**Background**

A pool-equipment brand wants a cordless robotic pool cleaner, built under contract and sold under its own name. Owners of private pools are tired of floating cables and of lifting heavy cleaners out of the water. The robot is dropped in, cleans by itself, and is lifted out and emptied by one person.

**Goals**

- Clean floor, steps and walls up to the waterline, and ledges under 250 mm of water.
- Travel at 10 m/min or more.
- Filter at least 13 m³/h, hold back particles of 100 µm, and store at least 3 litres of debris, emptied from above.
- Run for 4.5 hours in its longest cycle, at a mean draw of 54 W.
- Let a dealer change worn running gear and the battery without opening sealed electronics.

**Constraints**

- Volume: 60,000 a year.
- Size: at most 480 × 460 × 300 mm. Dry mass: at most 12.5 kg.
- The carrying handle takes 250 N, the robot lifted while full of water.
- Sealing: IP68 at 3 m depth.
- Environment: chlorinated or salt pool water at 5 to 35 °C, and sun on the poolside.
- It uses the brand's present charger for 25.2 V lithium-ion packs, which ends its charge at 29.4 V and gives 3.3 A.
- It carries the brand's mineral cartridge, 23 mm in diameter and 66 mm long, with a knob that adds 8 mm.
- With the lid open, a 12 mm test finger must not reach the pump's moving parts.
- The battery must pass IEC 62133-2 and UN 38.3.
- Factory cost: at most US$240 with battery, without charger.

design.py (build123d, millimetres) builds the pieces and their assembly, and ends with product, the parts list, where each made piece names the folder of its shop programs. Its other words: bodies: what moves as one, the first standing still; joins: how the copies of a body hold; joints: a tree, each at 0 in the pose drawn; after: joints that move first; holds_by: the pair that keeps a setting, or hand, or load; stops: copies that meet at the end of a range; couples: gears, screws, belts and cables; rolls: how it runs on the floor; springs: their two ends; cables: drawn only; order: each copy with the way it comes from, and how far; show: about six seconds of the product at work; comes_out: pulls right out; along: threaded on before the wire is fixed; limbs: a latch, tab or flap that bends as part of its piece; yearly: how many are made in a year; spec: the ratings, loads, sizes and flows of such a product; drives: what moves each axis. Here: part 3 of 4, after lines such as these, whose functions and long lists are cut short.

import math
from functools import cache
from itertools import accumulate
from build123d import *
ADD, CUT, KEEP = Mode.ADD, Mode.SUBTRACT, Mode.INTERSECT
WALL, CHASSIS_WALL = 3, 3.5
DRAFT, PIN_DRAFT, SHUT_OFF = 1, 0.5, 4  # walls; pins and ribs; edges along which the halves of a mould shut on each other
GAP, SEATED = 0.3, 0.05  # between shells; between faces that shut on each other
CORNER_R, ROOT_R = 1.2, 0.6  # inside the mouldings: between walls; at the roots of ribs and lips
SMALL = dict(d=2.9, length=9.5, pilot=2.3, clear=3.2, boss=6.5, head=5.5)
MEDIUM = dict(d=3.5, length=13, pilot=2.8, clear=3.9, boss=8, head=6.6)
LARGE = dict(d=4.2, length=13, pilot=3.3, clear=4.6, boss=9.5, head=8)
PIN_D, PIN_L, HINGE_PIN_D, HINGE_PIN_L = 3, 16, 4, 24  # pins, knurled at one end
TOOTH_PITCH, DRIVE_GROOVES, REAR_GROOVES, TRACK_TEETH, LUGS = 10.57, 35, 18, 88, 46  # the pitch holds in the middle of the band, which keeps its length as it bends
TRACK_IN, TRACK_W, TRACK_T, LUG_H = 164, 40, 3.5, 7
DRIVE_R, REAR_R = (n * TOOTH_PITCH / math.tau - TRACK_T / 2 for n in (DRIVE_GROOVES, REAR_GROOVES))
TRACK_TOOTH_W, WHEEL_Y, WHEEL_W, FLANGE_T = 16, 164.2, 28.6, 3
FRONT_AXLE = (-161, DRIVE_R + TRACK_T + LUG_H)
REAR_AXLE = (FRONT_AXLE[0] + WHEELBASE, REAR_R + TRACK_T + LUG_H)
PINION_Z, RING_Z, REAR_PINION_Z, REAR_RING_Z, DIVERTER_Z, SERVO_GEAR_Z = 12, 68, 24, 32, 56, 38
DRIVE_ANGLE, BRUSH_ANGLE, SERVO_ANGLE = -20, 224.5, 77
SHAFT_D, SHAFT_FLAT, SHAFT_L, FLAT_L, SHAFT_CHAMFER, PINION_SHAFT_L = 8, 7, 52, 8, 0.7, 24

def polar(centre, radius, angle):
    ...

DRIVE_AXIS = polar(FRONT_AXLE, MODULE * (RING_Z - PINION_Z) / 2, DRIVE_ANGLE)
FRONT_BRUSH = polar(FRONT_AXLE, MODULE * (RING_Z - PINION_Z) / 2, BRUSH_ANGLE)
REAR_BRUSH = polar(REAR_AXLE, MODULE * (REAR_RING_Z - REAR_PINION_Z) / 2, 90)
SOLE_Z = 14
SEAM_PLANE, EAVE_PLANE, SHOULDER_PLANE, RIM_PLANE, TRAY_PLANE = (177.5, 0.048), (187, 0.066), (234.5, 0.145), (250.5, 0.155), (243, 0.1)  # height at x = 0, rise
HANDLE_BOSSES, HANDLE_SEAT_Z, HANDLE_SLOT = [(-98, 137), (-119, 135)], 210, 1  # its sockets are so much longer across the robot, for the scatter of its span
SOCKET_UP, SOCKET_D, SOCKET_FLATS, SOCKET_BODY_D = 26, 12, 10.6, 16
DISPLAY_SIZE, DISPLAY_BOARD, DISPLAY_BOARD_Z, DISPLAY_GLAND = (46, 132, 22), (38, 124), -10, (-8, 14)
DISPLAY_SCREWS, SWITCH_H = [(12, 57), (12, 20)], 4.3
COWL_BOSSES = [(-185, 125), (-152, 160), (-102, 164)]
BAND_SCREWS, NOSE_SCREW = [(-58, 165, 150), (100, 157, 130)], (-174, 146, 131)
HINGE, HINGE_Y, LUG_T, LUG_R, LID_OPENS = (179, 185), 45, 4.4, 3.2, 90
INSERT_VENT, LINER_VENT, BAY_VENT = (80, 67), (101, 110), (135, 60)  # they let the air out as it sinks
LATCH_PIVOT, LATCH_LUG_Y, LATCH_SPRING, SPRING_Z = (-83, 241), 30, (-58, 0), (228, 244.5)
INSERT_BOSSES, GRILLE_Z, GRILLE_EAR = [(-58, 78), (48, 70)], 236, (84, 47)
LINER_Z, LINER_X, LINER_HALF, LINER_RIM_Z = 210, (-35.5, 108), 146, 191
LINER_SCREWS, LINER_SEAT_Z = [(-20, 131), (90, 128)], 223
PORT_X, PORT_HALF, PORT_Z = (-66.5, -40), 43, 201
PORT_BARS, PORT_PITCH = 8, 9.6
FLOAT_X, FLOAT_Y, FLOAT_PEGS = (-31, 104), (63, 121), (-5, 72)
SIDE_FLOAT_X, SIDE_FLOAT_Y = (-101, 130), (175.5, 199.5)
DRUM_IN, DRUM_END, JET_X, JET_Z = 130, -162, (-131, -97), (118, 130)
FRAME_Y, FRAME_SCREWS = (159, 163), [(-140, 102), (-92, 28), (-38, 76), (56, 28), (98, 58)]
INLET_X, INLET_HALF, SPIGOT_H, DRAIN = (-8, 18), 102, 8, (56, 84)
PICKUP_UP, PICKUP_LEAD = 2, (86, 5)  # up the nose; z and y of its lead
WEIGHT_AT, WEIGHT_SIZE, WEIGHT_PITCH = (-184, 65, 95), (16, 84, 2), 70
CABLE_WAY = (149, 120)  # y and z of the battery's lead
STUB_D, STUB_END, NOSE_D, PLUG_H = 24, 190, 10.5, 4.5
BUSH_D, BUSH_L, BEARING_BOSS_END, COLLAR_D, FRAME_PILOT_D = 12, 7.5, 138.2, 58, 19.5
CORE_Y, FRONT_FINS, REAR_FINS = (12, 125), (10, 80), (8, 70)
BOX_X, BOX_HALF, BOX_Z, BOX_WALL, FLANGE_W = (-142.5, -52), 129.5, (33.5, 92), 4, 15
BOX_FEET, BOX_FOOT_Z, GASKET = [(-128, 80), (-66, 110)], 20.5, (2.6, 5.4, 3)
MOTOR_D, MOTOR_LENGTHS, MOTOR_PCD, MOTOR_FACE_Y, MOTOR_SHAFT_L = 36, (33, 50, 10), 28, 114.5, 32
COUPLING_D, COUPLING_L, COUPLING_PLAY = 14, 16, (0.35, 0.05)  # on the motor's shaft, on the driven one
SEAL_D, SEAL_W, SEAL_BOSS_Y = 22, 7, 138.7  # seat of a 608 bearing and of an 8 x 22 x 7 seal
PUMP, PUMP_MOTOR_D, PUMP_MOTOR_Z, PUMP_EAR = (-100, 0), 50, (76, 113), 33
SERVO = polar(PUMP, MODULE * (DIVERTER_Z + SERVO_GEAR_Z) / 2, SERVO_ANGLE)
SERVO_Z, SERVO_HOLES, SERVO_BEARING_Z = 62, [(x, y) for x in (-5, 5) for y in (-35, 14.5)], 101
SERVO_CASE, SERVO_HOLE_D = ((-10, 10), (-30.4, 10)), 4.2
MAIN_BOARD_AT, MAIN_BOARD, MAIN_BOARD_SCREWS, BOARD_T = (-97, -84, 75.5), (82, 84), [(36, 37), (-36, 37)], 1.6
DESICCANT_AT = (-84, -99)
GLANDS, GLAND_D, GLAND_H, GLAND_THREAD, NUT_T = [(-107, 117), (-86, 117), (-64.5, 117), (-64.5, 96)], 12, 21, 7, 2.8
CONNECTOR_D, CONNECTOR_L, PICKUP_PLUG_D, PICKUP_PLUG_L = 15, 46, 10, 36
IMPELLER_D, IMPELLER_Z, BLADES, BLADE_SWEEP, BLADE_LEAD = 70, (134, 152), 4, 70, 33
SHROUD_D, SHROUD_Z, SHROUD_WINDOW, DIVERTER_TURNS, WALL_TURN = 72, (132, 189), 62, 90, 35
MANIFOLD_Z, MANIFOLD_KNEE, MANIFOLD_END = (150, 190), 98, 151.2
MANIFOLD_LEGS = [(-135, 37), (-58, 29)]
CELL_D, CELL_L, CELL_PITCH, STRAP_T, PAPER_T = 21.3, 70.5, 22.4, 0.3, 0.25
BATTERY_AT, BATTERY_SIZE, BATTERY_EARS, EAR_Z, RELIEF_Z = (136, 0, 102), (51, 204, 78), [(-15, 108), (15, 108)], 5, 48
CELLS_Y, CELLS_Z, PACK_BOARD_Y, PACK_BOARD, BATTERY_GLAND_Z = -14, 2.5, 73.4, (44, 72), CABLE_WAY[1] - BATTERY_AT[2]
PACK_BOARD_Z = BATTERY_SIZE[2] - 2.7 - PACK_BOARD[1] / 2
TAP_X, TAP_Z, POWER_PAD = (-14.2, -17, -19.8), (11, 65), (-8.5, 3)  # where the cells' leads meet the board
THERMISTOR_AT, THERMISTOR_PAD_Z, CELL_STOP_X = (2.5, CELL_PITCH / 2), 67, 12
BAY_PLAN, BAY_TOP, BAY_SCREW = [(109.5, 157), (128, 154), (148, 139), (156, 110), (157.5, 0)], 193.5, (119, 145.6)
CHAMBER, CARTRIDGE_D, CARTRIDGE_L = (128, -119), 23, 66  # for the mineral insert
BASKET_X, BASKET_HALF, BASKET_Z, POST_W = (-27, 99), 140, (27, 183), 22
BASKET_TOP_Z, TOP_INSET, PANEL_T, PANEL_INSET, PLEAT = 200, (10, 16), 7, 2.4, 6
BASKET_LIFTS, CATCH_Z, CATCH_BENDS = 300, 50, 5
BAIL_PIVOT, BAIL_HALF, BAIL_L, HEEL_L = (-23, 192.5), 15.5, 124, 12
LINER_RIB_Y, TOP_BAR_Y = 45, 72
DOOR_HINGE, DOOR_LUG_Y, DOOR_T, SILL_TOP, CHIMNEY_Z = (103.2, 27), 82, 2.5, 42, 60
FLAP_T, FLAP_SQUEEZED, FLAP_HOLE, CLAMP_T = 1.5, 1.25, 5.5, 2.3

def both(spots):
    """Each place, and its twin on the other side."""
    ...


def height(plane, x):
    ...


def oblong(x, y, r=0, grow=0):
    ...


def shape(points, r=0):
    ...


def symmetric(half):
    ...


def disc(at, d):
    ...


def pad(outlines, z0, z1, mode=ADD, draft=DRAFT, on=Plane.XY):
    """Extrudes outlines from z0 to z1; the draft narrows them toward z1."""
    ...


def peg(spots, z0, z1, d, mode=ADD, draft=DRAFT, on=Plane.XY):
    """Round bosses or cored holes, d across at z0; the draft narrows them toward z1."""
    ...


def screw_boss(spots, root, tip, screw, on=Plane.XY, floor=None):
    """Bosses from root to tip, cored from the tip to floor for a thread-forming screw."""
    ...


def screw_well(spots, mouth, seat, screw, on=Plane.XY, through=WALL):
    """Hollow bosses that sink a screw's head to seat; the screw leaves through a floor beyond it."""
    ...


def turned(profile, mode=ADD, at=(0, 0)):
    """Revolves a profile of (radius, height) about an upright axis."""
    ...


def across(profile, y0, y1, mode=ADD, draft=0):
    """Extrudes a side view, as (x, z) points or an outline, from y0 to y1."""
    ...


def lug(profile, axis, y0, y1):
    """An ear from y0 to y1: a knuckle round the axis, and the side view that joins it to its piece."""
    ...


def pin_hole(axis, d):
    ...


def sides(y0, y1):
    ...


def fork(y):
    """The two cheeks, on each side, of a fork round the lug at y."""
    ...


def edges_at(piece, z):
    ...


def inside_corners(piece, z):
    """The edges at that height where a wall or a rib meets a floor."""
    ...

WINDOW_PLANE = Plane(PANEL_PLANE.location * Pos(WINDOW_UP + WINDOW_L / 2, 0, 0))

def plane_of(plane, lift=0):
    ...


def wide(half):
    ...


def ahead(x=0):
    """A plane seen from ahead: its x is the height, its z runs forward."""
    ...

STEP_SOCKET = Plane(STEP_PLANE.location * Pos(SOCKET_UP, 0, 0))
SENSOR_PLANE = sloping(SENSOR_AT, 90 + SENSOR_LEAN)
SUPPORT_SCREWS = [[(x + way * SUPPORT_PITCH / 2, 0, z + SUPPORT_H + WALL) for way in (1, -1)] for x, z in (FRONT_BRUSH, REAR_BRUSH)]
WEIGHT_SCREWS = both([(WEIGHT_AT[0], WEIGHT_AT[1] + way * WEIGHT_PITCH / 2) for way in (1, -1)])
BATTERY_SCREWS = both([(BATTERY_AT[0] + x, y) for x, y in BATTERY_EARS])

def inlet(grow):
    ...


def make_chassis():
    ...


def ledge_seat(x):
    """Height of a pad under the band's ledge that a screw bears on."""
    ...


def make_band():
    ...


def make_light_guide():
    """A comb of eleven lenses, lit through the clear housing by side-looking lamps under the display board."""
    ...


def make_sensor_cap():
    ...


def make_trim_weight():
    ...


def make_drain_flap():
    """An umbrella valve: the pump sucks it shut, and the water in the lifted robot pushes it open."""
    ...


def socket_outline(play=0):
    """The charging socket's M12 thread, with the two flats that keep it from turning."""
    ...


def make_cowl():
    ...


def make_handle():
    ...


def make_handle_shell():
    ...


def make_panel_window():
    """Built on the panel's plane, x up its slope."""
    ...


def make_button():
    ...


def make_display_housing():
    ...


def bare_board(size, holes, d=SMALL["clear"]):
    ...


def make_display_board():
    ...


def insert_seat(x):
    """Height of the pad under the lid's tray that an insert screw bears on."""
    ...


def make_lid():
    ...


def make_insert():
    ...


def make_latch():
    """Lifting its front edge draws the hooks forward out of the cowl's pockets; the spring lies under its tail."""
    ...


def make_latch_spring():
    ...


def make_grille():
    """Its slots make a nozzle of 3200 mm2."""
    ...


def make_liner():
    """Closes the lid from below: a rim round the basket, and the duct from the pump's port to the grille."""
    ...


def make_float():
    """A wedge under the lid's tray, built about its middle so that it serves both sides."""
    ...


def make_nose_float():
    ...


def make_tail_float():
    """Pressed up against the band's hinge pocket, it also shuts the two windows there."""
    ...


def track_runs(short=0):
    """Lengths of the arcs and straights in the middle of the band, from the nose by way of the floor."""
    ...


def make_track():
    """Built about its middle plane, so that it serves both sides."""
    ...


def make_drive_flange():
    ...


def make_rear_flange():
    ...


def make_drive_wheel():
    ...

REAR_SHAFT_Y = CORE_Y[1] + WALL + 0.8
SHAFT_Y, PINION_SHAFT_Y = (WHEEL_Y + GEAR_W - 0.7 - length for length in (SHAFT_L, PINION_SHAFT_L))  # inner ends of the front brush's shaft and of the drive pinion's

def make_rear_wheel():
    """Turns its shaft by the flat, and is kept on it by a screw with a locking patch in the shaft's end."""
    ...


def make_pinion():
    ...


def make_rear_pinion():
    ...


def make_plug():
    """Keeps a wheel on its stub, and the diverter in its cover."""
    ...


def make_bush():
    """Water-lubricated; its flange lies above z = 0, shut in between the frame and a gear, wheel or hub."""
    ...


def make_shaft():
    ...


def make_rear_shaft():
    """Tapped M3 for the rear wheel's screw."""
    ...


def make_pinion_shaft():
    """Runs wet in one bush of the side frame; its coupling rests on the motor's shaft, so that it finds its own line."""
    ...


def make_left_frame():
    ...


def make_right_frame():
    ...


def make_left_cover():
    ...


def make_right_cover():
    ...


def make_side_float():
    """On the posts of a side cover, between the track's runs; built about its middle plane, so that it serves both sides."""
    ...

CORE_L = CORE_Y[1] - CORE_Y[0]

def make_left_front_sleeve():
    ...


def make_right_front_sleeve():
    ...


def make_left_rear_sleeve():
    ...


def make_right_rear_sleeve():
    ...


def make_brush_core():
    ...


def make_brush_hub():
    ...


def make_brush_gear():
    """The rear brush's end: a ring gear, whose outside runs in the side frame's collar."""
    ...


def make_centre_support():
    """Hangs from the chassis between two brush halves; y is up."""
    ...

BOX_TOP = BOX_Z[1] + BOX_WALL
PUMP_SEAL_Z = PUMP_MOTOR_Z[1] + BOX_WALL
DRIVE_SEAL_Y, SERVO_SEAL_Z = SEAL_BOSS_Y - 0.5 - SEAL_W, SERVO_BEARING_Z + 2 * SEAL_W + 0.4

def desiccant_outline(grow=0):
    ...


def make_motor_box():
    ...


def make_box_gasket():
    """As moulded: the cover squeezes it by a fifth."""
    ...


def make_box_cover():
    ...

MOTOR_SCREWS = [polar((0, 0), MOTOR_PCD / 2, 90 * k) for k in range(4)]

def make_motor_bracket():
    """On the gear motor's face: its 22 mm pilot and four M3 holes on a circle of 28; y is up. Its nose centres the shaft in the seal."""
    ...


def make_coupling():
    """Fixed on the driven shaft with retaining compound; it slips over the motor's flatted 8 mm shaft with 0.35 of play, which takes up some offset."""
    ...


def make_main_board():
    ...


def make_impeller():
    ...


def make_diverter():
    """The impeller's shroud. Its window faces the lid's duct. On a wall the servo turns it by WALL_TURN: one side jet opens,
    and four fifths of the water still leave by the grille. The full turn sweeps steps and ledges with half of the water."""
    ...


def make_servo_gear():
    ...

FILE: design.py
def manifold_plan(grow):
    """The chamber round the diverter, the riser to the lid, and the ways to both side jets."""
    x, (jet0, jet1), end = PUMP[0], JET_X, MANIFOLD_END + 10
    riser = shape(symmetric([(x + 20, 29 + grow * 1.4), (PORT_X[0] - grow * 0.4, PORT_HALF + grow), (PORT_X[1] + grow, PORT_HALF + grow)]))
    jets = [shape([(x - 16 - grow, side * 20), (jet0 - grow, side * end), (jet1 + grow, side * end), (x + 16 + grow, side * 20)]) for side in (1, -1)]
    return [disc(PUMP, SHROUD_D + 7.4 + 2 * grow), riser, *jets]


def manifold_slab(low, high):
    """What lies between two levels, each given at the middle and at the jets; both fall from the knee outward."""
    half = [(low[0], MANIFOLD_KNEE), (low[1], MANIFOLD_END), (high[1], MANIFOLD_END), (high[0], MANIFOLD_KNEE)]
    with BuildPart() as slab:
        pad(shape(symmetric(half)), 20, 160, draft=0, on=ahead())
    return slab.part


JET_FLOOR, JET_ROOF = (MANIFOLD_Z[0], JET_Z[0]), (MANIFOLD_Z[1], JET_Z[1] + 2)


def manifold_room(by):
    with BuildPart() as room:
        pad(manifold_plan(by), MANIFOLD_Z[1] + 1, 110, draft=0.7)
        add(manifold_slab((JET_FLOOR[0] - by, JET_FLOOR[1] - by * 1.2), (200, 200)), mode=KEEP)
    return room.part


def jet_mouths():
    """What lies beyond the leaning ends of both arms."""
    with BuildPart() as beyond:
        pad([oblong((-150, -80), span) for span in sides(MANIFOLD_END, MANIFOLD_END + 9)], JET_ROOF[1], 105, draft=-SHUT_OFF)
    return beyond.part


def make_manifold():
    floor, top = MANIFOLD_Z
    with BuildPart() as room:
        add(manifold_room(0))
        fillet([edge for edge in room.edges() if edge.center().Z < top and abs(edge.center().Y) < MANIFOLD_END - 1 and not edge.is_interior], CORNER_R)
    with BuildPart() as manifold:
        pad(manifold_plan(2.5), top, 110, draft=0.7)
        add(manifold_slab((floor - WALL, JET_FLOOR[1] - 3.4), JET_ROOF), mode=KEEP)
        pad([oblong((x + 4, x + 18), (y - 1.4, y + 1.4)) for x, y in both(MANIFOLD_LEGS[:1])], top, floor, draft=PIN_DRAFT)
        screw_well(both(MANIFOLD_LEGS[:1]), top, floor, MEDIUM)
        add(jet_mouths(), mode=CUT)
        add(room.part, mode=CUT)
        peg([PUMP], floor + 2, floor - WALL - 1, SHROUD_D + 6.4, CUT)
        peg(both(MANIFOLD_LEGS[1:]), floor + 0.5, floor - WALL, MEDIUM["clear"], CUT, 0)
    return manifold.part


def make_manifold_cover():
    """Welded on all round. The bars in its port, 8 apart, keep fingers from the impeller when the lid is open."""
    top = MANIFOLD_Z[1] + 2.5
    with BuildPart() as cover:
        pad(manifold_plan(2.5), top, 125, draft=0)
        add(manifold_slab(JET_ROOF, (top, JET_ROOF[1] + 3.3)), mode=KEEP)
        pad(oblong(PORT_X, wide(PORT_HALF), 2, 2.3), top - 1, PORT_Z - 0.4)
        pad(oblong(PORT_X, wide(PORT_HALF), 2), top - 2.5, PORT_Z, CUT)
        bars = [(k - (PORT_BARS - 1) / 2) * PORT_PITCH for k in range(PORT_BARS)]
        pad([oblong((PORT_X[0] - 1, PORT_X[1] + 1), (y - 0.8, y + 0.8)) for y in bars], PORT_Z - 0.4, top)
        peg([PUMP], top - 3, top + 1, NOSE_D + 0.3, CUT, 0)
    return cover.part


# ---- Battery; z = 0 is the rim of its case

CELL_SPOTS = [(row * CELL_PITCH * math.sin(math.radians(60)) / 2, (k - 3 + row / 4) * CELL_PITCH) for k in range(7) for row in (-1, 1)]


CELL_STOPS, STOP_H = [(math.copysign(CELL_STOP_X, x), y + CELLS_Y) for x, y in CELL_SPOTS], CELLS_Z - STRAP_T - PAPER_T  # pegs of case and lid bear on every cell; the leads pass between them
LEAD_HOLES = [*[(-CELL_STOP_X, (k - 3) * CELL_PITCH + 3) for k in range(6)], (POWER_PAD[0] + 1, -3.25 * CELL_PITCH), (-4, 2.75 * CELL_PITCH)]  # six taps, plus, minus


def battery_outline(grow=0):
    return oblong(wide(BATTERY_SIZE[0] / 2), wide(BATTERY_SIZE[1] / 2), 6, grow)


def make_battery_case():
    half, end, tall = BATTERY_SIZE[0] / 2, BATTERY_SIZE[1] / 2, BATTERY_SIZE[2]
    with BuildPart() as case:
        pad(battery_outline(), 0, tall, draft=PIN_DRAFT)
        pad([oblong((x - 6, x + 6), (math.copysign(end - 3, y), y + math.copysign(5, y)), 3) for x, y in both(BATTERY_EARS)], EAR_Z, EAR_Z + WALL)
        pad(battery_outline(-2.5), 0, tall - 2.5, CUT, PIN_DRAFT)
        fillet(edges_at(case, tall - 2.5), CORNER_R)
        pad(oblong(wide(PACK_BOARD[0] / 2 + 0.2), (PACK_BOARD_Y - 0.5, PACK_BOARD_Y + BOARD_T + 0.5)), tall - 4, tall - 2.5, CUT, 0)  # room for the board's corners
        pad([oblong((way * (half - 1.5), way * (half - 5)), (y, y + 2.3)) for way in (1, -1) for y in (PACK_BOARD_Y - 2.3, PACK_BOARD_Y + BOARD_T)], tall - 2, 40, draft=PIN_DRAFT)  # slots for the board
        peg(both(BATTERY_EARS), EAR_Z, EAR_Z + WALL, MEDIUM["clear"], CUT, 0)
        peg(CELL_STOPS, tall - 2.5, tall - 2.5 - STOP_H, 3)
        peg([(0, BATTERY_GLAND_Z), (0, RELIEF_Z)], 4 - end, -end, GLAND_D + 0.2, CUT, -PIN_DRAFT, Plane.XZ)
    return case.part


BAY_SEAT = height(SEAM_PLANE, BAY_SCREW[0]) + WALL


def make_battery_cover():
    """Closes the band over the battery, and carries the chamber for the mineral insert. Built in its place."""
    outline, floor = shape(symmetric(BAY_PLAN), 4), BAY_TOP - CARTRIDGE_L
    with BuildPart() as cover:
        pad(outline, 180, BAY_TOP)
        pad(offset(outline, -2.5, mode=Mode.PRIVATE), 180, BAY_TOP - 2.5, CUT)
        fillet(edges_at(cover, BAY_TOP - 2.5), CORNER_R)
        screw_well(both([BAY_SCREW]), BAY_TOP - 0.5, BAY_SEAT, SMALL, through=WALL + 1)
        split(bisect_by=plane_of(SEAM_PLANE))
        peg([CHAMBER], BAY_TOP - 1, floor - 2.5, CARTRIDGE_D + 6.2, draft=PIN_DRAFT)
        peg([CHAMBER], BAY_TOP, floor, CARTRIDGE_D + 1.6, CUT, PIN_DRAFT)
        peg([polar(CHAMBER, 7, 60 * k) for k in range(6)], floor, floor - 2.5, 5, CUT)
        peg(both([BAY_VENT]), BAY_TOP, BAY_TOP - 2.5, 4, CUT)
    return cover.part


def make_battery_lid():
    with BuildPart() as lid:
        pad(battery_outline(), 0, -2.5)
        pad(battery_outline(-2.7) - battery_outline(-4.2), 0, 2, draft=0)
        pad([oblong(wide(12), (y, y + 2)) for y in (PACK_BOARD_Y - 2.1, PACK_BOARD_Y + BOARD_T + 0.1)], 0, 5)
        pad(oblong(wide(10), (PACK_BOARD_Y - 1, PACK_BOARD_Y + BOARD_T + 1)), 0, PACK_BOARD_Z - PACK_BOARD[1] / 2)
        peg(CELL_STOPS, 0, STOP_H, 3)
    return lid.part


def make_cell_holder():
    """A honeycomb pressed over one end of the cells, which keeps them apart."""
    with BuildPart() as holder:
        peg(CELL_SPOTS, 0, WALL, CELL_D + 2.6, draft=0)
        pad(oblong(wide(8), wide(3 * CELL_PITCH)), 0, WALL, draft=0)
        peg(CELL_SPOTS, 0, WALL, CELL_D - 0.08, CUT, 0)
    return holder.part


PAPER_SIZE, PAPER_R, PAPER_HOLES = (42, 167), 4, [*[(3.6, spot) for spot in LEAD_HOLES], (8, THERMISTOR_AT)]


def make_cell_insulator():
    """Self-adhesive fishpaper between the straps and the leads."""
    with BuildPart() as paper:
        pad(oblong(wide(PAPER_SIZE[0] / 2), wide(PAPER_SIZE[1] / 2), PAPER_R), 0, PAPER_T, draft=0)
        for d, spot in PAPER_HOLES:
            peg([spot], 0, PAPER_T, d, CUT, 0)
    return paper.part


def link_outline(groups):
    """A strap over one or two pairs of cells, about the middle of the first pair."""
    (x, y), reach = CELL_SPOTS[7], (groups - 1) * CELL_PITCH
    return [(-x - 4, -y - 4), (x + 4, y - 4), (x + 4, y + reach + 4), (-x - 4, reach - y + 4)]


def make_cell_link():
    with BuildPart() as link:
        pad(shape(link_outline(2), 1.5), 0, STRAP_T, draft=0)
    return link.part


def make_cell_tab():
    with BuildPart() as tab:
        pad(shape(link_outline(1), 1.5), 0, STRAP_T, draft=0)
    return tab.part


# Holes for the heavy leads: cells plus and minus, pack plus and minus
POWER_HOLES = [(x, PACK_BOARD_Z - z) for x, z in ((POWER_PAD[0], TAP_Z[1] - POWER_PAD[1]), (POWER_PAD[0], TAP_Z[0] + POWER_PAD[1]), (2, BATTERY_GLAND_Z + 2.2), (2, BATTERY_GLAND_Z - 2.2))]


def make_pack_board():
    return bare_board(PACK_BOARD, POWER_HOLES, 1.6)


# ---- Filter basket

POSTS = both([(x, BASKET_HALF - POST_W / 2) for x in (BASKET_X[0] + POST_W / 2, BASKET_X[1] - POST_W / 2)])
POST_SCREWS = both([(x, BASKET_HALF - 8.5) for x in (BASKET_X[0] + 8.5, BASKET_X[1] - 8.5)])
PANEL_Z, GROOVE_Z, GROOVE_R = BASKET_Z[0] + 2.5, BASKET_Z[0] + 2, 1.1  # the panels stand on the round corners of the sill's groove
PANEL_H = BASKET_Z[1] - PANEL_Z - 0.2
PANEL_WIDTHS = 2 * (BASKET_HALF - POST_W) - SEATED, BASKET_X[1] - BASKET_X[0] - 2 * POST_W - SEATED  # the panels are wedges, which shut on the posts
POST_VENTS = both([(x, BASKET_HALF - 8.5) for x in (BASKET_X[0] + 15.5, BASKET_X[1] - 15.5)])  # the hollow posts flood through the door, and vent through the top
FLAP_SCREWS = [(INLET_X[1] + 6, y) for y in (-80, 0, 80)]


def basket_outline(by=0):
    return oblong(BASKET_X, wide(BASKET_HALF), 3 if by < 3 else 0, -by)


def post_outlines(by=0, r=3.2):
    return [Pos(*at) * oblong(wide(POST_W / 2 - by), wide(POST_W / 2 - by), r) for at in POSTS]


def make_basket_frame():
    (foot, top), (x, z) = BASKET_Z, DOOR_HINGE
    with BuildPart() as frame:
        pad(basket_outline(0.1), foot, SILL_TOP, draft=PIN_DRAFT)
        pad(basket_outline(PANEL_INSET - 0.3), SILL_TOP, GROOVE_Z, CUT, PIN_DRAFT)
        pad(basket_outline(PANEL_INSET + PANEL_T + 0.1), GROOVE_Z, SILL_TOP - 6, draft=PIN_DRAFT)
        fillet(edges_at(frame, GROOVE_Z), GROOVE_R)
        pad(basket_outline(PANEL_INSET + PANEL_T + 2.1), SILL_TOP - 6, foot, CUT, PIN_DRAFT)
        pad(oblong((BASKET_X[0] + 0.3, BASKET_X[0] + PANEL_INSET - 0.4), wide(10)), SILL_TOP - 1, CATCH_Z, draft=PIN_DRAFT)
        pad(post_outlines(), foot, top, draft=PIN_DRAFT)
        fillet(edges_at(frame, top), CORNER_R)
        pad(post_outlines(2.2, 2.7), foot, top - 2.5, CUT, PIN_DRAFT)
        fillet(edges_at(frame, top - 2.5), GROOVE_R)
        peg(POST_SCREWS, top - 2, top - 11, SMALL["boss"])
        peg(POST_SCREWS, top, top - 9, SMALL["pilot"], CUT, PIN_DRAFT)
        peg(POST_VENTS, top, top - 2.5, 3, CUT)
        for y0, y1 in sides(DOOR_LUG_Y - LUG_T / 2, DOOR_LUG_Y + LUG_T / 2):
            lug([(BASKET_X[1] - 1, z), (x, z), (x, z + 7), (BASKET_X[1] - 1, z + 11)], DOOR_HINGE, y0, y1)
        pin_hole(DOOR_HINGE, PIN_D + 0.2)
    return frame.part


def make_basket_door():
    top, (x, z), front = BASKET_Z[0], DOOR_HINGE, BASKET_X[0]
    with BuildPart() as door:
        pad(oblong((front, BASKET_X[1] - 0.5), wide(BASKET_HALF), 3), top - DOOR_T, top, draft=0)
        pad(inlet(2.5), top, CHIMNEY_Z, draft=PIN_DRAFT)
        fillet(inside_corners(door, top), CORNER_R)
        screw_boss(FLAP_SCREWS, top, CHIMNEY_Z, SMALL, floor=CHIMNEY_Z - 10)
        peg(FLAP_SCREWS, top - DOOR_T, CHIMNEY_Z - 12.5, 3.8, CUT, PIN_DRAFT)
        pad([oblong((INLET_X[1] + 1, INLET_X[1] + 4), (y - 1.2, y + 1.2)) for _, y in FLAP_SCREWS], top, CHIMNEY_Z - 1, draft=PIN_DRAFT)
        pad(inlet(0), top - DOOR_T, CHIMNEY_Z, CUT, PIN_DRAFT)
        peg(POSTS, top, top - DOOR_T, 4, CUT)
        pad([oblong((INLET_X[1] + 1.5, BASKET_X[1] - 16), (y - 1, y + 1)) for y in (-40, 40)], top, top + 7)
        pad([oblong((x - 8, x), (y - LUG_T / 2 - 4, y + LUG_T / 2 + 4)) for y in wide(DOOR_LUG_Y)], top - DOOR_T, top, draft=0)
        for y0, y1 in fork(DOOR_LUG_Y):
            across(disc(DOOR_HINGE, 2 * LUG_R), y0, y1)
        pad([oblong((x - 10, x + LUG_R), (y - LUG_T / 2 - 0.4, y + LUG_T / 2 + 0.4)) for y in wide(DOOR_LUG_Y)], top - 4, top + 4, CUT, 0)
        pin_hole(DOOR_HINGE, PIN_D - 0.06)
        pad(oblong((front - 2.2, front + 1), wide(15)), top - DOOR_T, top, draft=0)  # the catch, which snaps over a tab on the frame's sill
        pad(oblong((front - 2.2, front - 0.1), wide(15)), top, CATCH_Z + 10, draft=PIN_DRAFT)
        across([(front - 1, CATCH_Z + 0.2), (front + 1.5, CATCH_Z + 0.2), (front + 1.5, CATCH_Z + 0.8), (front - 1, CATCH_Z + 5.5)], -7, 7)
        pad(oblong((front - 0.1, front + 3.5), wide(9)), top - DOOR_T, top, CUT, 0)
    return door.part


def flap_outline():
    return [(INLET_X[0] - 2.5, INLET_X[1] + 12), wide(INLET_HALF + 2.5)]


def make_inlet_flap():
    with BuildPart() as flap:
        pad(oblong(*flap_outline(), 3), 0, FLAP_T, draft=0)
        peg(FLAP_SCREWS, 0, FLAP_T, FLAP_HOLE, CUT, 0)
    return flap.part


def make_flap_clamp():
    """Squeezes the flap's rear edge by a sixth; its rings carry the screws' force through to the door."""
    with BuildPart() as clamp:
        pad(oblong((INLET_X[1] + 1.3, INLET_X[1] + 10.7), wide(INLET_HALF), 2), FLAP_SQUEEZED, FLAP_SQUEEZED + CLAMP_T)
        peg(FLAP_SCREWS, FLAP_SQUEEZED, 0, FLAP_HOLE - 0.1)
        peg(FLAP_SCREWS, 0, FLAP_SQUEEZED + CLAMP_T, SMALL["clear"], CUT, 0)
    return clamp.part


TOP_X, TOP_HALF = (BASKET_X[0] + TOP_INSET[0], BASKET_X[1] - TOP_INSET[0]), BASKET_HALF - TOP_INSET[1]


def make_basket_top():
    top, (x, z) = BASKET_Z[1], BAIL_PIVOT
    with BuildPart() as lid:
        pad(basket_outline(-0.9), top - 7, top + WALL)
        pad(basket_outline(1.2), top - 7, top, CUT, PIN_DRAFT)
        fillet(edges_at(lid, top), GROOVE_R)
        pad(oblong(TOP_X, wide(TOP_HALF), 3), top + 1, BASKET_TOP_Z)
        fillet(inside_corners(lid, top + WALL), CORNER_R)
        back = PANEL_INSET + PANEL_T + 0.1  # lips behind the panels
        pad([oblong((BASKET_X[0] + POST_W + 1, BASKET_X[1] - POST_W - 1), (side * (BASKET_HALF - back), side * (BASKET_HALF - back - 2))) for side in (1, -1)], top, top - 6)
        pad([oblong((edge + way * back, edge + way * (back + 2)), wide(BASKET_HALF - POST_W - 1)) for edge, way in zip(BASKET_X, (1, -1))], top, top - 6)
        fillet(inside_corners(lid, top), ROOT_R)
        pad(oblong(TOP_X, wide(TOP_HALF), 4.2, -2.5), top - 0.01, BASKET_TOP_Z - 2.5, CUT)
        fillet(edges_at(lid, BASKET_TOP_Z - 2.5), CORNER_R)
        bars = [-TOP_HALF + 6, -TOP_BAR_Y, 0, TOP_BAR_Y, TOP_HALF - 6]
        pad([oblong((TOP_X[0] + 8, TOP_X[1] - 8), (a + 2, b - 2), 2) for a, b in zip(bars, bars[1:])], BASKET_TOP_Z - 2.5, BASKET_TOP_Z, CUT, 0)
        pad([oblong((tab - 4, tab + 4), (y - 1, y + 1)) for tab in (TOP_X[0] + 20, TOP_X[1] - 20) for y in wide(TOP_BAR_Y)], BASKET_TOP_Z, BASKET_TOP_Z + 7, draft=3)
        pad(oblong((x - HEEL_L - 1, BASKET_X[0]), wide(BAIL_HALF + 8), 2), top + WALL, top, draft=-DRAFT)  # the shelf that the handle's heels stand on
        for y0, y1 in (*sides(BAIL_HALF + 0.4, BAIL_HALF + 0.4 + LUG_T), *sides(BAIL_HALF - 3.9 - LUG_T, BAIL_HALF - 3.9)):
            lug([(x - LUG_R, z), (x - LUG_R - 0.3, top + 1), (TOP_X[0] + 1, top + 1), (TOP_X[0] + 1, z + LUG_R), (x, z + LUG_R)], BAIL_PIVOT, y0, y1)
        pin_hole(BAIL_PIVOT, PIN_D - 0.04)
        peg(POST_SCREWS + POST_VENTS, top, top + WALL, SMALL["clear"], CUT, 0)
    return lid.part


def make_basket_handle():
    """Lies on the basket's top; raised, its heels stand on the shelf. Each cheek turns in a fork: 50 N of basket put 140 N on the heels, and 4 MPa on the lugs."""
    (x, z), rest = BAIL_PIVOT, BASKET_TOP_Z
    heel = z - BASKET_Z[1] - WALL
    with BuildPart() as cheeks:
        lug([(x - heel, z), (x + LUG_R, z), (x + 4.5, rest + 6), (x - 3, rest + 6), (x - heel + 0.1, z + HEEL_L)], BAIL_PIVOT, -20, 20)
        pad([oblong((x - 10, x + 10), span) for span in sides(BAIL_HALF - 3.5, BAIL_HALF)], rest + 6, z - 4, KEEP)
    with BuildPart() as handle:
        pad(oblong((x - 3, x + BAIL_L), wide(BAIL_HALF), 3), rest + 6, rest)
        pad(oblong((x - 8, x + BAIL_L), wide(BAIL_HALF), 3, -2.5), rest, rest + 3.5, CUT)
        add(cheeks.part)
        pin_hole(BAIL_PIVOT, PIN_D + 0.2)
    return handle.part


def panel_outline(width, by=0):
    """A side panel seen from inside, y up: it widens as the posts narrow."""
    spread = PANEL_H * math.tan(math.radians(PIN_DRAFT))
    return shape([(way * (width / 2 + more - by), y) for way, more, y in ((-1, 0, by), (1, 0, by), (1, spread, PANEL_H - by), (-1, spread, PANEL_H - by))])


def panel_frame(width, bays):
    bay, rise = (width - 12) / bays, (PANEL_H - 20) / 2
    with BuildPart() as frame:
        pad(panel_outline(width), 0, PANEL_T)
        pad(panel_outline(width, 2), PANEL_T, 2.2, CUT)
        pad([oblong((6 - width / 2 + k * bay + 2, 6 - width / 2 + (k + 1) * bay - 2), (12 + j * rise + 1.5, 12 + (j + 1) * rise - 1.5), 2) for k in range(bays) for j in range(2)], 0, 2.2, CUT, 0)
        pad(shape([(0, PANEL_H - 24), (11, PANEL_H - 8), (-11, PANEL_H - 8)]), 0, 2.2, draft=0)  # a gusset for the thumb
    return frame.part


def make_long_panel():
    return panel_frame(PANEL_WIDTHS[0], 4)


def make_short_panel():
    return panel_frame(PANEL_WIDTHS[1], 2)


# ---- Bought parts

def pleats(width, length):
    """Pleated filter cloth with a flat hem all round, on z = 0; the folds run along y."""
    count = int((width - 6) / PLEAT)
    folds = [((k - count) * PLEAT / 2, 3.6 * (k % 2)) for k in range(2 * count + 1)]
    with BuildPart() as cloth:
        pad(oblong(wide(width / 2), wide(length / 2)), 0, 0.5, draft=0)
        across([(folds[0][0], 0.2), *[(x, z + 0.8) for x, z in folds], (folds[-1][0], 0.2)], 2 - length / 2, length / 2 - 2)
        across([(folds[0][0], -1), *[(x, z + 0.1) for x, z in folds], (folds[-1][0], -1)], 2.6 - length / 2, length / 2 - 2.6, CUT)
    return cloth.part


def make_long_cloth():
    return pleats(PANEL_WIDTHS[0] - 5, PANEL_H - 5)


def make_short_cloth():
    return pleats(PANEL_WIDTHS[1] - 5, PANEL_H - 5)


def make_top_cloth():
    return pleats(2 * TOP_HALF - 8, TOP_X[1] - TOP_X[0] - 8)


def pan_screw(d, length, head, head_h, point):
    with BuildPart() as screw:
        turned([(0, -length), (d * (0.1 if point else 0.39), -length), (d / 2, (0.8 if point else 0.12) * d - length), (d / 2, 0), (head / 2, 0), (head / 2, head_h * 0.55), (head * 0.33, head_h), (0, head_h)])
        pad([oblong(wide(a * d), wide(b * d)) for a, b in ((0.5, 0.12), (0.12, 0.5))], head_h, head_h * 0.4, CUT, 0)
    return screw.part


def tapping_screw(size):
    return pan_screw(size["d"], size["length"], size["head"], 0.83 * size["d"], True)


def make_small_screw():
    return tapping_screw(SMALL)


def make_medium_screw():
    return tapping_screw(MEDIUM)


def make_large_screw():
    return tapping_screw(LARGE)


def make_m3_screw():
    return pan_screw(3, 10, 5.6, 2.4, False)


def make_m4_screw():
    return pan_screw(4, 10, 8, 3.1, False)


def knurled_pin(d, length):
    """A straight knurl, 0.2 over size, at the end that it is pushed by."""
    with BuildPart() as pin:
        peg([(0, 0)], 0, length, d, draft=0)
        chamfer(pin.edges().filter_by(GeomType.CIRCLE), 0.3)
        pad([Rot(0, 0, 45 * k + 9) * shape(symmetric([(d / 2 - 0.2, 0.3), (d / 2 + 0.1, 0)])) for k in range(8)], length - 4.2, length - 0.4, draft=0)
    return pin.part


def make_pin():
    return knurled_pin(PIN_D, PIN_L)


def make_hinge_pin():
    return knurled_pin(HINGE_PIN_D, HINGE_PIN_L)


def connector(d, length, lead):
    """Both halves, mated; built about its middle."""
    r, half = d / 2, length / 2
    side = [(lead / 2 + 0.1, half), (lead / 2 + 1.2, half), (r * 0.75, half * 0.6), (r * 0.85, half * 0.6), (r * 0.85, 7), (r, 6)]
    with BuildPart() as halves:
        turned([*side, *[(radius, -z) for radius, z in side[::-1]]])
    return halves.part


def make_lead_connector():
    return connector(CONNECTOR_D, CONNECTOR_L, 5)


def make_pickup_connector():
    """Slim enough to pass the hole behind the pickup."""
    return connector(PICKUP_PLUG_D, PICKUP_PLUG_L, 3.6)

def make_gear_motor():
    """The gearbox's face lies on z = 0; behind it the motor, then the Hall encoder and its plug."""
    r, (gears, can, encoder) = MOTOR_D / 2, MOTOR_LENGTHS
    with BuildPart() as motor:
        turned([(4.1, -7), (4.1, 2.5), (11, 2.5), (11, 0), (r - 0.4, 0), (r, -0.4), (r, -gears), (r - 0.5, -gears), (r - 0.5, -gears - 1), (r - 0.1, -gears - 1), (r - 0.1, 1 - gears - can), (r - 1.8, -gears - can), (r - 1.8, -gears - can - encoder), (0, -gears - can - encoder), (0, -7)])
        pad(oblong((12, 20), wide(7.5)), -gears - can - 2.5, -gears - can - 7.5, draft=0)
        peg(MOTOR_SCREWS, 0, -7, 3, CUT, 0)
    return motor.part


def output_shaft(start, flat_from, end):
    with BuildPart() as shaft:
        turned([(0, start), (SHAFT_D / 2, start), (SHAFT_D / 2, end - 0.5), (SHAFT_D / 2 - 0.5, end), (0, end)])
        pad(oblong((SHAFT_FLAT - SHAFT_D / 2, SHAFT_D), wide(SHAFT_D)), flat_from, end, CUT, 0)
    return shaft.part


def make_gear_motor_shaft():
    return output_shaft(-6.9, MOTOR_SHAFT_L - FLAT_L, MOTOR_SHAFT_L)


def make_pump_motor():
    """Built at its height in the robot; two ears on its rear end shield."""
    (foot, top), r = PUMP_MOTOR_Z, PUMP_MOTOR_D / 2
    with BuildPart() as motor:
        turned([(0, foot), (r, foot), (r, foot + 6), (r - 0.5, foot + 6), (r - 0.5, top - 6), (r, top - 6), (r, top - 1), (r - 1, top), (4.1, top), (4.1, foot + 4), (0, foot + 4)])
        pad(oblong(wide(5.5), wide(PUMP_EAR + 5.5), 5), foot, foot + WALL, draft=0)
        pad(oblong((r - 2, r + 5), wide(8)), foot + 1, foot + 7, draft=0)
        peg(both([(0, PUMP_EAR)]), foot, foot + WALL, MEDIUM["clear"], CUT, 0)
    return motor.part


def make_pump_rotor():
    end = IMPELLER_Z[1] - 2.5
    with BuildPart() as rotor:
        add(output_shaft(PUMP_MOTOR_Z[0] + 4.1, end - FLAT_L - 0.3, end))
        peg([(0, 0)], end, end - 10, 4, CUT, 0)
    return rotor.part


def make_servo():
    """The underside of its ears lies on z = 0."""
    with BuildPart() as servo:
        pad(oblong(*SERVO_CASE, 1), -26.7, 10, draft=0)
        pad(oblong(wide(10), (-38.5, 18), 1.5), 0, 2.5, draft=0)
        peg(SERVO_HOLES, 0, 2.5, SERVO_HOLE_D, CUT, 0)
        peg([(0, 0)], 10, 4, SHAFT_D + 0.2, CUT, 0)
    return servo.part


def make_servo_shaft():
    return output_shaft(4.1, 10.3, 24.5)


def make_bearing_outer():
    with BuildPart() as ring:
        turned([(6.5, 0), (10.7, 0), (11, 0.3), (11, 6.7), (10.7, 7), (6.5, 7)])
    return ring.part


def make_bearing_inner():
    bore = (SHAFT_D - 0.009) / 2  # tight on a shaft ground to k5
    with BuildPart() as ring:
        turned([(bore, 0), (6.25, 0), (6.25, 7), (bore, 7)])
    return ring.part


def make_shaft_seal():
    """Its open side, with the garter spring, faces the water at +z; grease lies between its two lips. It is pressed in last, heel first, over a fitting sleeve on the shaft."""
    r, h, w = SHAFT_D / 2, (SEAL_D + 0.3 - SHAFT_D) / 2, SEAL_W
    ring = [(0.93, 0), (1, 0.1), (1, 0.9), (0.93, 1), (0.76, 1), (0.72, 0.95), (0.72, 0.28)]
    lip = [(0.3, 0.28), (0.25, 0.42), (0.3, 0.56), (0.41, 0.66), (0.3, 0.76), (0.36, 0.88), (0.3, 0.95), (0.23, 0.95), (0, 0.72), (0.18, 0.34), (0.18, 0.22), (0, 0.04), (0.06, 0)]
    with BuildPart() as seal:
        turned([(r + a * h, b * w) for a, b in ring + lip])
    return seal.part


def hexagon(across_flats):
    with BuildSketch() as outline:
        RegularPolygon(across_flats / 2, 6, major_radius=False)
    return outline.sketch


def make_gland():
    """M12 x 1.5; its sealing ring lies on z = 0."""
    with BuildPart() as gland:
        turned([(0, -GLAND_THREAD), (5.3, -GLAND_THREAD), (GLAND_D / 2, 0.7 - GLAND_THREAD), (GLAND_D / 2, 0), (7.4, 0), (7.4, 1), (6.2, 1), (6.2, 13), (7.2, 13), (7.2, 17), (4.7, GLAND_H), (0, GLAND_H)])
        for z0, z1 in ((1, 5), (6, 13.5)):
            pad(hexagon(15), z0, z1, draft=0)
        peg([(0, 0)], -GLAND_THREAD, GLAND_H, 6.4, CUT, 0)
    return gland.part


def make_gland_nut():
    with BuildPart() as nut:
        pad(hexagon(15), 0, -NUT_T, draft=0)
        peg([(0, 0)], 0, -NUT_T, GLAND_D, CUT, 0)
    return nut.part


def make_charge_socket():
    """Fitted from inside, so that its lead passes neither hole nor nut; two contacts lie in its face."""
    with BuildPart() as socket:
        peg([(0, 0)], -WALL, -12, SOCKET_BODY_D, draft=0)
        pad(socket_outline(), -WALL, 2.5, draft=0)
        peg([(0, 0)], 2.5, 0.8, 9, CUT, 0)
        peg(both([(0, 2.6)]), 0.8, 2, 2.4, draft=0)
    return socket.part


def make_socket_nut():
    with BuildPart() as nut:
        turned([(SOCKET_D / 2, 0), (10, 0), (10, 1.6), (9, 2.5), (SOCKET_D / 2, 2.5)])
        pad([oblong(wide(1), span) for span in sides(7.5, 11)], 2.5, 1.2, CUT, 0)
    return nut.part


def make_relief_valve():
    """M12 x 1.5; its sealing ring lies on z = 0. The pool presses it shut, and the gas of a failing cell opens it."""
    with BuildPart() as valve:
        turned([(3.5, -GLAND_THREAD), (5.3, -GLAND_THREAD), (GLAND_D / 2, 0.7 - GLAND_THREAD), (GLAND_D / 2, 0), (7.4, 0), (7.4, 1), (6, 1), (6, 5.5), (7.4, 5.5), (7.4, 7.5), (6.4, 8.5), (0, 8.5), (0, 0), (3.5, 0)])
        pad(hexagon(15), 1, 4.5, draft=0)
    return valve.part


def make_cell_thermistor():
    with BuildPart() as sensor:
        peg([(0, 0)], 0, 1.5, 6, draft=0)
    return sensor.part


def make_pickup():
    with BuildPart() as pickup:
        pad(oblong(wide(6.5), wide(11), 3), 0, 3, draft=0)
    return pickup.part


def make_cell():
    with BuildPart() as cell:
        r = CELL_D / 2
        turned([(0, 0), (r - 0.4, 0), (r, 0.4), (r, CELL_L - 0.8), (r - 0.4, CELL_L - 0.4), (4.5, CELL_L - 0.4), (4.5, CELL_L), (0, CELL_L)])
    return cell.part


def make_cartridge():
    r = CARTRIDGE_D / 2
    with BuildPart() as cartridge:
        turned([(0, 0), (r - 1, 0), (r, 1), (r, CARTRIDGE_L), (3, CARTRIDGE_L), (3, CARTRIDGE_L + 4), (6, CARTRIDGE_L + 6), (6, CARTRIDGE_L + 8), (0, CARTRIDGE_L + 8)])
    return cartridge.part


def make_desiccant():
    with BuildPart() as bag:
        pad(desiccant_outline(), 0, 8, draft=0)
        fillet(bag.edges().group_by(Axis.Z)[-1], 3)
    return bag.part


# ---- Where the copies stand. Of each pair, the left one comes first.

SIDES = {"left": -1, "right": 1}
LEFT, RIGHT = SIDES.values()


def side_at(side, centre, y, angle=0, outward=1):
    """On an axis across the robot, with z outward and x at that angle in the side view."""
    x, z = polar((0, 0), 1, angle)
    return Plane((centre[0], side * y, centre[1]), (x, 0, z), (0, side * outward, 0)).location


def pair(centre, y, angle=0, outward=1):
    return [side_at(side, centre, y, angle, outward) for side in (LEFT, RIGHT)]


def upright(spots, z=0, angle=0):
    return [Location((x, y, z + sum(rest)), angle) for x, y, *rest in spots]


def inverted(spots, z=0):
    return [place * Rot(180, 0, 0) for place in upright(spots, z)]


# Gears stand tooth in gap
DRIVE_PHASE, BRUSH_PHASE = (angle * (1 - RING_Z / PINION_Z) for angle in (DRIVE_ANGLE, BRUSH_ANGLE))
REAR_PHASE = 270 + math.degrees(-sum(track_runs()[:2]) % TOOTH_PITCH / (REAR_R + TRACK_T / 2))
REAR_BRUSH_PHASE = 270 + (REAR_PHASE - 270) * REAR_PINION_Z / REAR_RING_Z
SERVO_PHASE = SERVO_ANGLE * (1 + DIVERTER_Z / SERVO_GEAR_Z) + 180 + 180 / SERVO_GEAR_Z
SPINDLE_Z = SHROUD_Z[0] - 0.5 + FLAT_L - SHAFT_L
PLUG_Z = MANIFOLD_Z[1] + 2.6

AT_BATTERY, AT_CELLS = Pos(BATTERY_AT), Pos(BATTERY_AT) * Pos(0, CELLS_Y, CELLS_Z)
AT_DISPLAY, AT_SENSOR, AT_SOCKET = WINDOW_PLANE.location, SENSOR_PLANE.location, STEP_SOCKET.location
MOTORS, BRACKETS = pair(DRIVE_AXIS, MOTOR_FACE_Y), [side_at(LEFT, DRIVE_AXIS, MOTOR_FACE_Y), side_at(RIGHT, DRIVE_AXIS, MOTOR_FACE_Y, 180)]
FRONT_CORES, REAR_CORES = pair(FRONT_BRUSH, CORE_Y[0], BRUSH_PHASE), pair(REAR_BRUSH, CORE_Y[0], REAR_BRUSH_PHASE)
PINION_SHAFTS = pair(DRIVE_AXIS, PINION_SHAFT_Y, DRIVE_PHASE)
SHAFTS, REAR_SHAFTS = [*pair(FRONT_BRUSH, SHAFT_Y, BRUSH_PHASE), *upright([SERVO], SPINDLE_Z, SERVO_PHASE)], pair(REAR_AXLE, REAR_SHAFT_Y, REAR_PHASE)
BUSHES = [place for centre in (DRIVE_AXIS, FRONT_BRUSH, REAR_AXLE) for place in pair(centre, FRAME_Y[1])] + [place for centre in (FRONT_BRUSH, REAR_AXLE) for place in pair(centre, BEARING_BOSS_END, outward=-1)]
COUPLINGS = [place * Pos(0, 0, FLAT_L - 0.3 - COUPLING_L) for place in (*PINION_SHAFTS, SHAFTS[2])]
BEARINGS = upright([(*SERVO, k * SEAL_W) for k in range(2)], SERVO_BEARING_Z)
SEALS = [*pair(DRIVE_AXIS, DRIVE_SEAL_Y), *upright([(*at, z + k * SEAL_W) for at, z in ((PUMP, PUMP_SEAL_Z), (SERVO, SERVO_SEAL_Z)) for k in range(2)])]
PLUGS = [*pair(FRONT_AXLE, STUB_END), Pos(*PUMP, PLUG_Z)]
AT_BATTERY_GLAND, AT_RELIEF = (AT_BATTERY * Pos(0, BATTERY_SIZE[1] / 2, 0) * Rot(PIN_DRAFT, 0, 0) * Pos(0, 0, z) * Rot(-90, 0, 0) for z in (BATTERY_GLAND_Z, RELIEF_Z))
GLAND_WALLS = [*[(place, BOX_WALL) for place in upright(GLANDS, BOX_TOP)], (AT_DISPLAY * inverted([DISPLAY_GLAND], -DISPLAY_SIZE[2])[0], 2.5), (AT_BATTERY_GLAND, 2.5)]
CELLS = [AT_CELLS * (inverted([spot], CELL_L) if k // 2 % 2 else upright([spot]))[0] for k, spot in enumerate(CELL_SPOTS)]
STRAPS = [AT_CELLS * Pos(0, (k - 3) * CELL_PITCH, z) for k, z in ((0, -STRAP_T), (2, -STRAP_T), (4, -STRAP_T), (1, CELL_L), (3, CELL_L), (5, CELL_L), (6, -STRAP_T), (0, CELL_L))]
PANELS = [Plane((x, y, PANEL_Z), (-b, a, 0), (a, b, 0)).location * Pos(0, 0, PANEL_INSET) for x, y, a, b in ((BASKET_X[0], 0, 1, 0), (BASKET_X[1], 0, -1, 0), (sum(BASKET_X) / 2, -BASKET_HALF, 0, 1), (sum(BASKET_X) / 2, BASKET_HALF, 0, -1))]
PINS = [place for axis, y in ((LATCH_PIVOT, LATCH_LUG_Y), (DOOR_HINGE, DOOR_LUG_Y), (BAIL_PIVOT, BAIL_HALF + 0.4 + LUG_T - PIN_L / 2)) for place in pair(axis, y - PIN_L / 2)]
PANEL_LEAD, LEAD_TURN, PICKUP_WAY = (AT_DISPLAY * Pos(*DISPLAY_GLAND, -56)).position, 98, (-163, 107)
CONNECTORS = [Plane(middle, z_dir=way).location for middle, way in (((36, *CABLE_WAY), (1, 0, 0)), ((*GLANDS[3], 163), (0, 0, 1)), (PANEL_LEAD + (0, 43, 0), (0, 1, 0)))]

if __name__ == "__main__":
    small, medium, large, m3 = make_small_screw(), make_medium_screw(), make_large_screw(), make_m3_screw()
    track, drive_wheel, rear_wheel, plug, bush, shaft = make_track(), make_drive_wheel(), make_rear_wheel(), make_plug(), make_bush(), make_shaft()
    pinion, rear_pinion, core, hub, brush_gear, support = make_pinion(), make_rear_pinion(), make_brush_core(), make_brush_hub(), make_brush_gear(), make_centre_support()
    motor, motor_shaft, bracket, coupling, outer_ring, inner_ring = make_gear_motor(), make_gear_motor_shaft(), make_motor_bracket(), make_coupling(), make_bearing_outer(), make_bearing_inner()
    seal, gland, nut, pin, weight, drain_flap, foam = make_shaft_seal(), make_gland(), make_gland_nut(), make_pin(), make_trim_weight(), make_drain_flap(), make_float()
    side_float, hinge_pin, lead_connector, paper = make_side_float(), make_hinge_pin(), make_lead_connector(), make_cell_insulator()
    pinion_shaft, rear_shaft, drive_flange, rear_flange = make_pinion_shaft(), make_rear_shaft(), make_drive_flange(), make_rear_flange()
    cell, holder, link, tab = make_cell(), make_cell_holder(), make_cell_link(), make_cell_tab()
    long_panel, short_panel, long_cloth, short_cloth = make_long_panel(), make_short_panel(), make_long_cloth(), make_short_cloth()
    assembly = Compound(children=[
        Pos() * make_chassis(),  # Chassis-1
        Pos() * make_band(),  # Band-1
        Pos() * make_light_guide(),  # Light guide-1
        AT_SENSOR * make_sensor_cap(),  # Sensor cap-1
        AT_SENSOR * Pos(PICKUP_UP, 0, 0) * make_pickup(),  # Pickup-1
        *[place * weight for place in upright(both([WEIGHT_AT]))],  # Trim weight
        *[place * drain_flap for place in upright(both([DRAIN]), SOLE_Z)],  # Drain flap
        Pos() * make_cowl(),  # Cowl-1
        Pos() * make_handle(),  # Handle-1
        Pos() * make_handle_shell(),  # Handle shell-1
        AT_DISPLAY * make_panel_window(),  # Panel window-1
        AT_DISPLAY * make_button(),  # Button-1
        AT_DISPLAY * make_display_housing(),  # Display housing-1
        AT_DISPLAY * Pos(0, 0, DISPLAY_BOARD_Z) * make_display_board(),  # Display board-1
        AT_SOCKET * make_charge_socket(),  # Charge socket-1
        AT_SOCKET * make_socket_nut(),  # Socket nut-1
        Pos() * make_lid(),  # Lid-1
        Pos() * make_insert(),  # Insert-1
        Pos() * make_latch(),  # Latch-1
        Pos(*LATCH_SPRING, SPRING_Z[0]) * make_latch_spring(),  # Latch spring-1
        Pos() * make_grille(),  # Grille-1
        Pos() * make_liner(),  # Liner-1
        *[place * foam for place in upright(both([(0, sum(FLOAT_Y) / 2)]), LINER_Z + WALL)],  # Float
        Pos() * make_nose_float(),  # Nose float-1
        Pos() * make_tail_float(),  # Tail float-1
        *[Pos(0, side * sum(SIDE_FLOAT_Y) / 2, 0) * Plane.XZ.location * side_float for side in (LEFT, RIGHT)],  # Side float
        Plane.XZ.location * make_left_frame(),  # Left frame-1
        Plane.XZ.location * make_right_frame(),  # Right frame-1
        Plane.XZ.location * make_left_cover(),  # Left cover-1
        Plane.XZ.location * make_right_cover(),  # Right cover-1
        *[Pos(0, side * (TRACK_IN + TRACK_W / 2), 0) * Plane.XZ.location * track for side in (LEFT, RIGHT)],  # Track
        *[place * drive_wheel for place in pair(FRONT_AXLE, WHEEL_Y)],  # Drive wheel
        *[place * rear_wheel for place in pair(REAR_AXLE, WHEEL_Y, REAR_PHASE)],  # Rear wheel
        *[place * drive_flange for place in pair(FRONT_AXLE, WHEEL_Y + WHEEL_W)],  # Drive flange
        *[place * rear_flange for place in pair(REAR_AXLE, WHEEL_Y + WHEEL_W)],  # Rear flange
        *[place * plug for place in PLUGS],  # Plug
        *[place * bush for place in BUSHES],  # Bush
        *[place * shaft for place in SHAFTS],  # Shaft
        *[place * rear_shaft for place in REAR_SHAFTS],  # Rear shaft
        *[place * pinion_shaft for place in PINION_SHAFTS],  # Pinion shaft
        *[place * pinion for place in pair(DRIVE_AXIS, WHEEL_Y, DRIVE_PHASE) + pair(FRONT_BRUSH, WHEEL_Y, BRUSH_PHASE)],  # Pinion
        *[place * rear_pinion for place in REAR_SHAFTS],  # Rear pinion
        *[place * core for place in FRONT_CORES + REAR_CORES],  # Brush core
        FRONT_CORES[0] * make_left_front_sleeve(),  # Left front sleeve-1
        FRONT_CORES[1] * make_right_front_sleeve(),  # Right front sleeve-1
        REAR_CORES[0] * make_left_rear_sleeve(),  # Left rear sleeve-1
        REAR_CORES[1] * make_right_rear_sleeve(),  # Right rear sleeve-1
        *[place * Pos(0, 0, CORE_L) * hub for place in FRONT_CORES],  # Brush hub
        *[place * Pos(0, 0, CORE_L) * brush_gear for place in REAR_CORES],  # Brush gear
        *[side_at(LEFT, centre, 0) * support for centre in (FRONT_BRUSH, REAR_BRUSH)],  # Centre support
        Pos() * make_motor_box(),  # Motor box-1
        Pos(0, 0, BOX_Z[1] - 0.8 * GASKET[2]) * make_box_gasket(),  # Box gasket-1
        Pos() * make_box_cover(),  # Box cover-1
        *[place * motor for place in MOTORS],  # Gear motor
        *[place * motor_shaft for place in pair(DRIVE_AXIS, MOTOR_FACE_Y, DRIVE_PHASE)],  # Gear motor shaft
        *[place * bracket for place in BRACKETS],  # Motor bracket
        *[place * coupling for place in COUPLINGS],  # Coupling
        *[place * outer_ring for place in BEARINGS],  # Bearing outer
        *[place * inner_ring for place in BEARINGS],  # Bearing inner
        *[place * seal for place in SEALS],  # Shaft seal
        Pos(MAIN_BOARD_AT) * make_main_board(),  # Main board-1
        Pos(*DESICCANT_AT, BOX_Z[0]) * make_desiccant(),  # Desiccant-1
        *[place * gland for place, _ in GLAND_WALLS],  # Gland
        *[place * Pos(0, 0, -wall) * nut for place, wall in [*GLAND_WALLS, (AT_RELIEF, 2.5)]],  # Gland nut
        *[place * lead_connector for place in CONNECTORS],  # Lead connector
        side_at(RIGHT, PICKUP_WAY, 40) * make_pickup_connector(),  # Pickup connector-1
        Pos(*PUMP) * make_pump_motor(),  # Pump motor-1
        Pos(*PUMP) * make_pump_rotor(),  # Pump rotor-1
        Pos(*PUMP) * make_impeller(),  # Impeller-1
        Pos(*PUMP) * make_diverter(),  # Diverter-1
        Pos(*SERVO, SERVO_Z) * make_servo(),  # Servo-1
        Location((*SERVO, SERVO_Z), SERVO_PHASE) * make_servo_shaft(),  # Servo shaft-1
        SHAFTS[2] * Pos(0, 0, SHAFT_L - FLAT_L) * make_servo_gear(),  # Servo gear-1
        Pos() * make_manifold(),  # Manifold-1
        Pos() * make_manifold_cover(),  # Manifold cover-1
        AT_BATTERY * make_battery_case(),  # Battery case-1
        AT_BATTERY * make_battery_lid(),  # Battery lid-1
        AT_RELIEF * make_relief_valve(),  # Relief valve-1
        Pos() * make_battery_cover(),  # Battery cover-1
        Pos(*CHAMBER, BAY_TOP - CARTRIDGE_L) * make_cartridge(),  # Cartridge-1
        *[place * cell for place in CELLS],  # Cell
        *[AT_CELLS * Pos(0, 0, z) * holder for z in (0, CELL_L - WALL)],  # Cell holder
        *[place * link for place in STRAPS[:6]],  # Cell link
        *[place * tab for place in STRAPS[6:]],  # Cell tab
        *[AT_CELLS * Pos(0, 0, z) * paper for z in (-STRAP_T - PAPER_T, CELL_L + STRAP_T)],  # Cell insulator
        AT_CELLS * Pos(*THERMISTOR_AT, CELL_L + STRAP_T) * make_cell_thermistor(),  # Cell thermistor-1
        AT_BATTERY * Pos(0, PACK_BOARD_Y, PACK_BOARD_Z) * Rot(-90, 0, 0) * make_pack_board(),  # Pack board-1
        Pos() * make_basket_frame(),  # Basket frame-1
        Pos() * make_basket_door(),  # Basket door-1
        Pos(0, 0, CHIMNEY_Z) * make_inlet_flap(),  # Inlet flap-1
        Pos(0, 0, CHIMNEY_Z) * make_flap_clamp(),  # Flap clamp-1
        Pos() * make_basket_top(),  # Basket top-1
        Pos() * make_basket_handle(),  # Basket handle-1
        *[place * long_panel for place in PANELS[:2]],  # Long panel
        *[place * short_panel for place in PANELS[2:]],  # Short panel
        *[place * Pos(0, PANEL_H / 2, 2.2) * long_cloth for place in PANELS[:2]],  # Long cloth
        *[place * Pos(0, PANEL_H / 2, 2.2) * short_cloth for place in PANELS[2:]],  # Short cloth
        Pos(sum(TOP_X) / 2, 0, BASKET_TOP_Z - 2.5) * Rot(180, 0, 90) * make_top_cloth(),  # Top cloth-1
        *[place * pin for place in PINS],  # Pin
        *[place * hinge_pin for place in pair(HINGE, HINGE_Y - HINGE_PIN_L / 2)],  # Hinge pin
        *[place * medium for place in upright(WEIGHT_SCREWS, WEIGHT_AT[2] + WEIGHT_SIZE[2])],  # Weight screw
        *[place * medium for place in upright(sum(SUPPORT_SCREWS, []))],  # Support screw
        *[place * medium for place in inverted(both(BOX_FEET), BOX_FOOT_Z - WALL)],  # Foot screw
        *[place * medium for place in upright(BATTERY_SCREWS, BATTERY_AT[2] + EAR_Z + WALL)],  # Battery screw
        *[place * large for place in upright(both(BAND_SCREWS))],  # Band screw
        *[place * large for place in inverted(both([NOSE_SCREW]))],  # Nose screw
        *[place * medium for place in inverted(both([(x, y, ledge_seat(x)) for x, y in COWL_BOSSES]))],  # Cowl screw
        *[place * small for place in upright(both([BAY_SCREW]), BAY_SEAT)],  # Cover screw
        *[place * medium for place in inverted(both(HANDLE_BOSSES), HANDLE_SEAT_Z)],  # Handle screw
        *[AT_DISPLAY * place * small for place in upright(both(DISPLAY_SCREWS), DISPLAY_BOARD_Z + BOARD_T)],  # Display screw
        *[place * small for place in inverted(both([(x, y, insert_seat(x)) for x, y in INSERT_BOSSES]))],  # Insert screw
        *[place * small for place in inverted(both([GRILLE_EAR]), GRILLE_Z)],  # Grille screw
        *[place * medium for place in inverted(both(LINER_SCREWS), LINER_SEAT_Z)],  # Liner screw
        *[place * large for spot in FRAME_SCREWS for place in pair(spot, FRAME_Y[1])],  # Frame screw
        *[place * Pos(0, 0, PLUG_H) * large for place in PLUGS],  # Plug screw
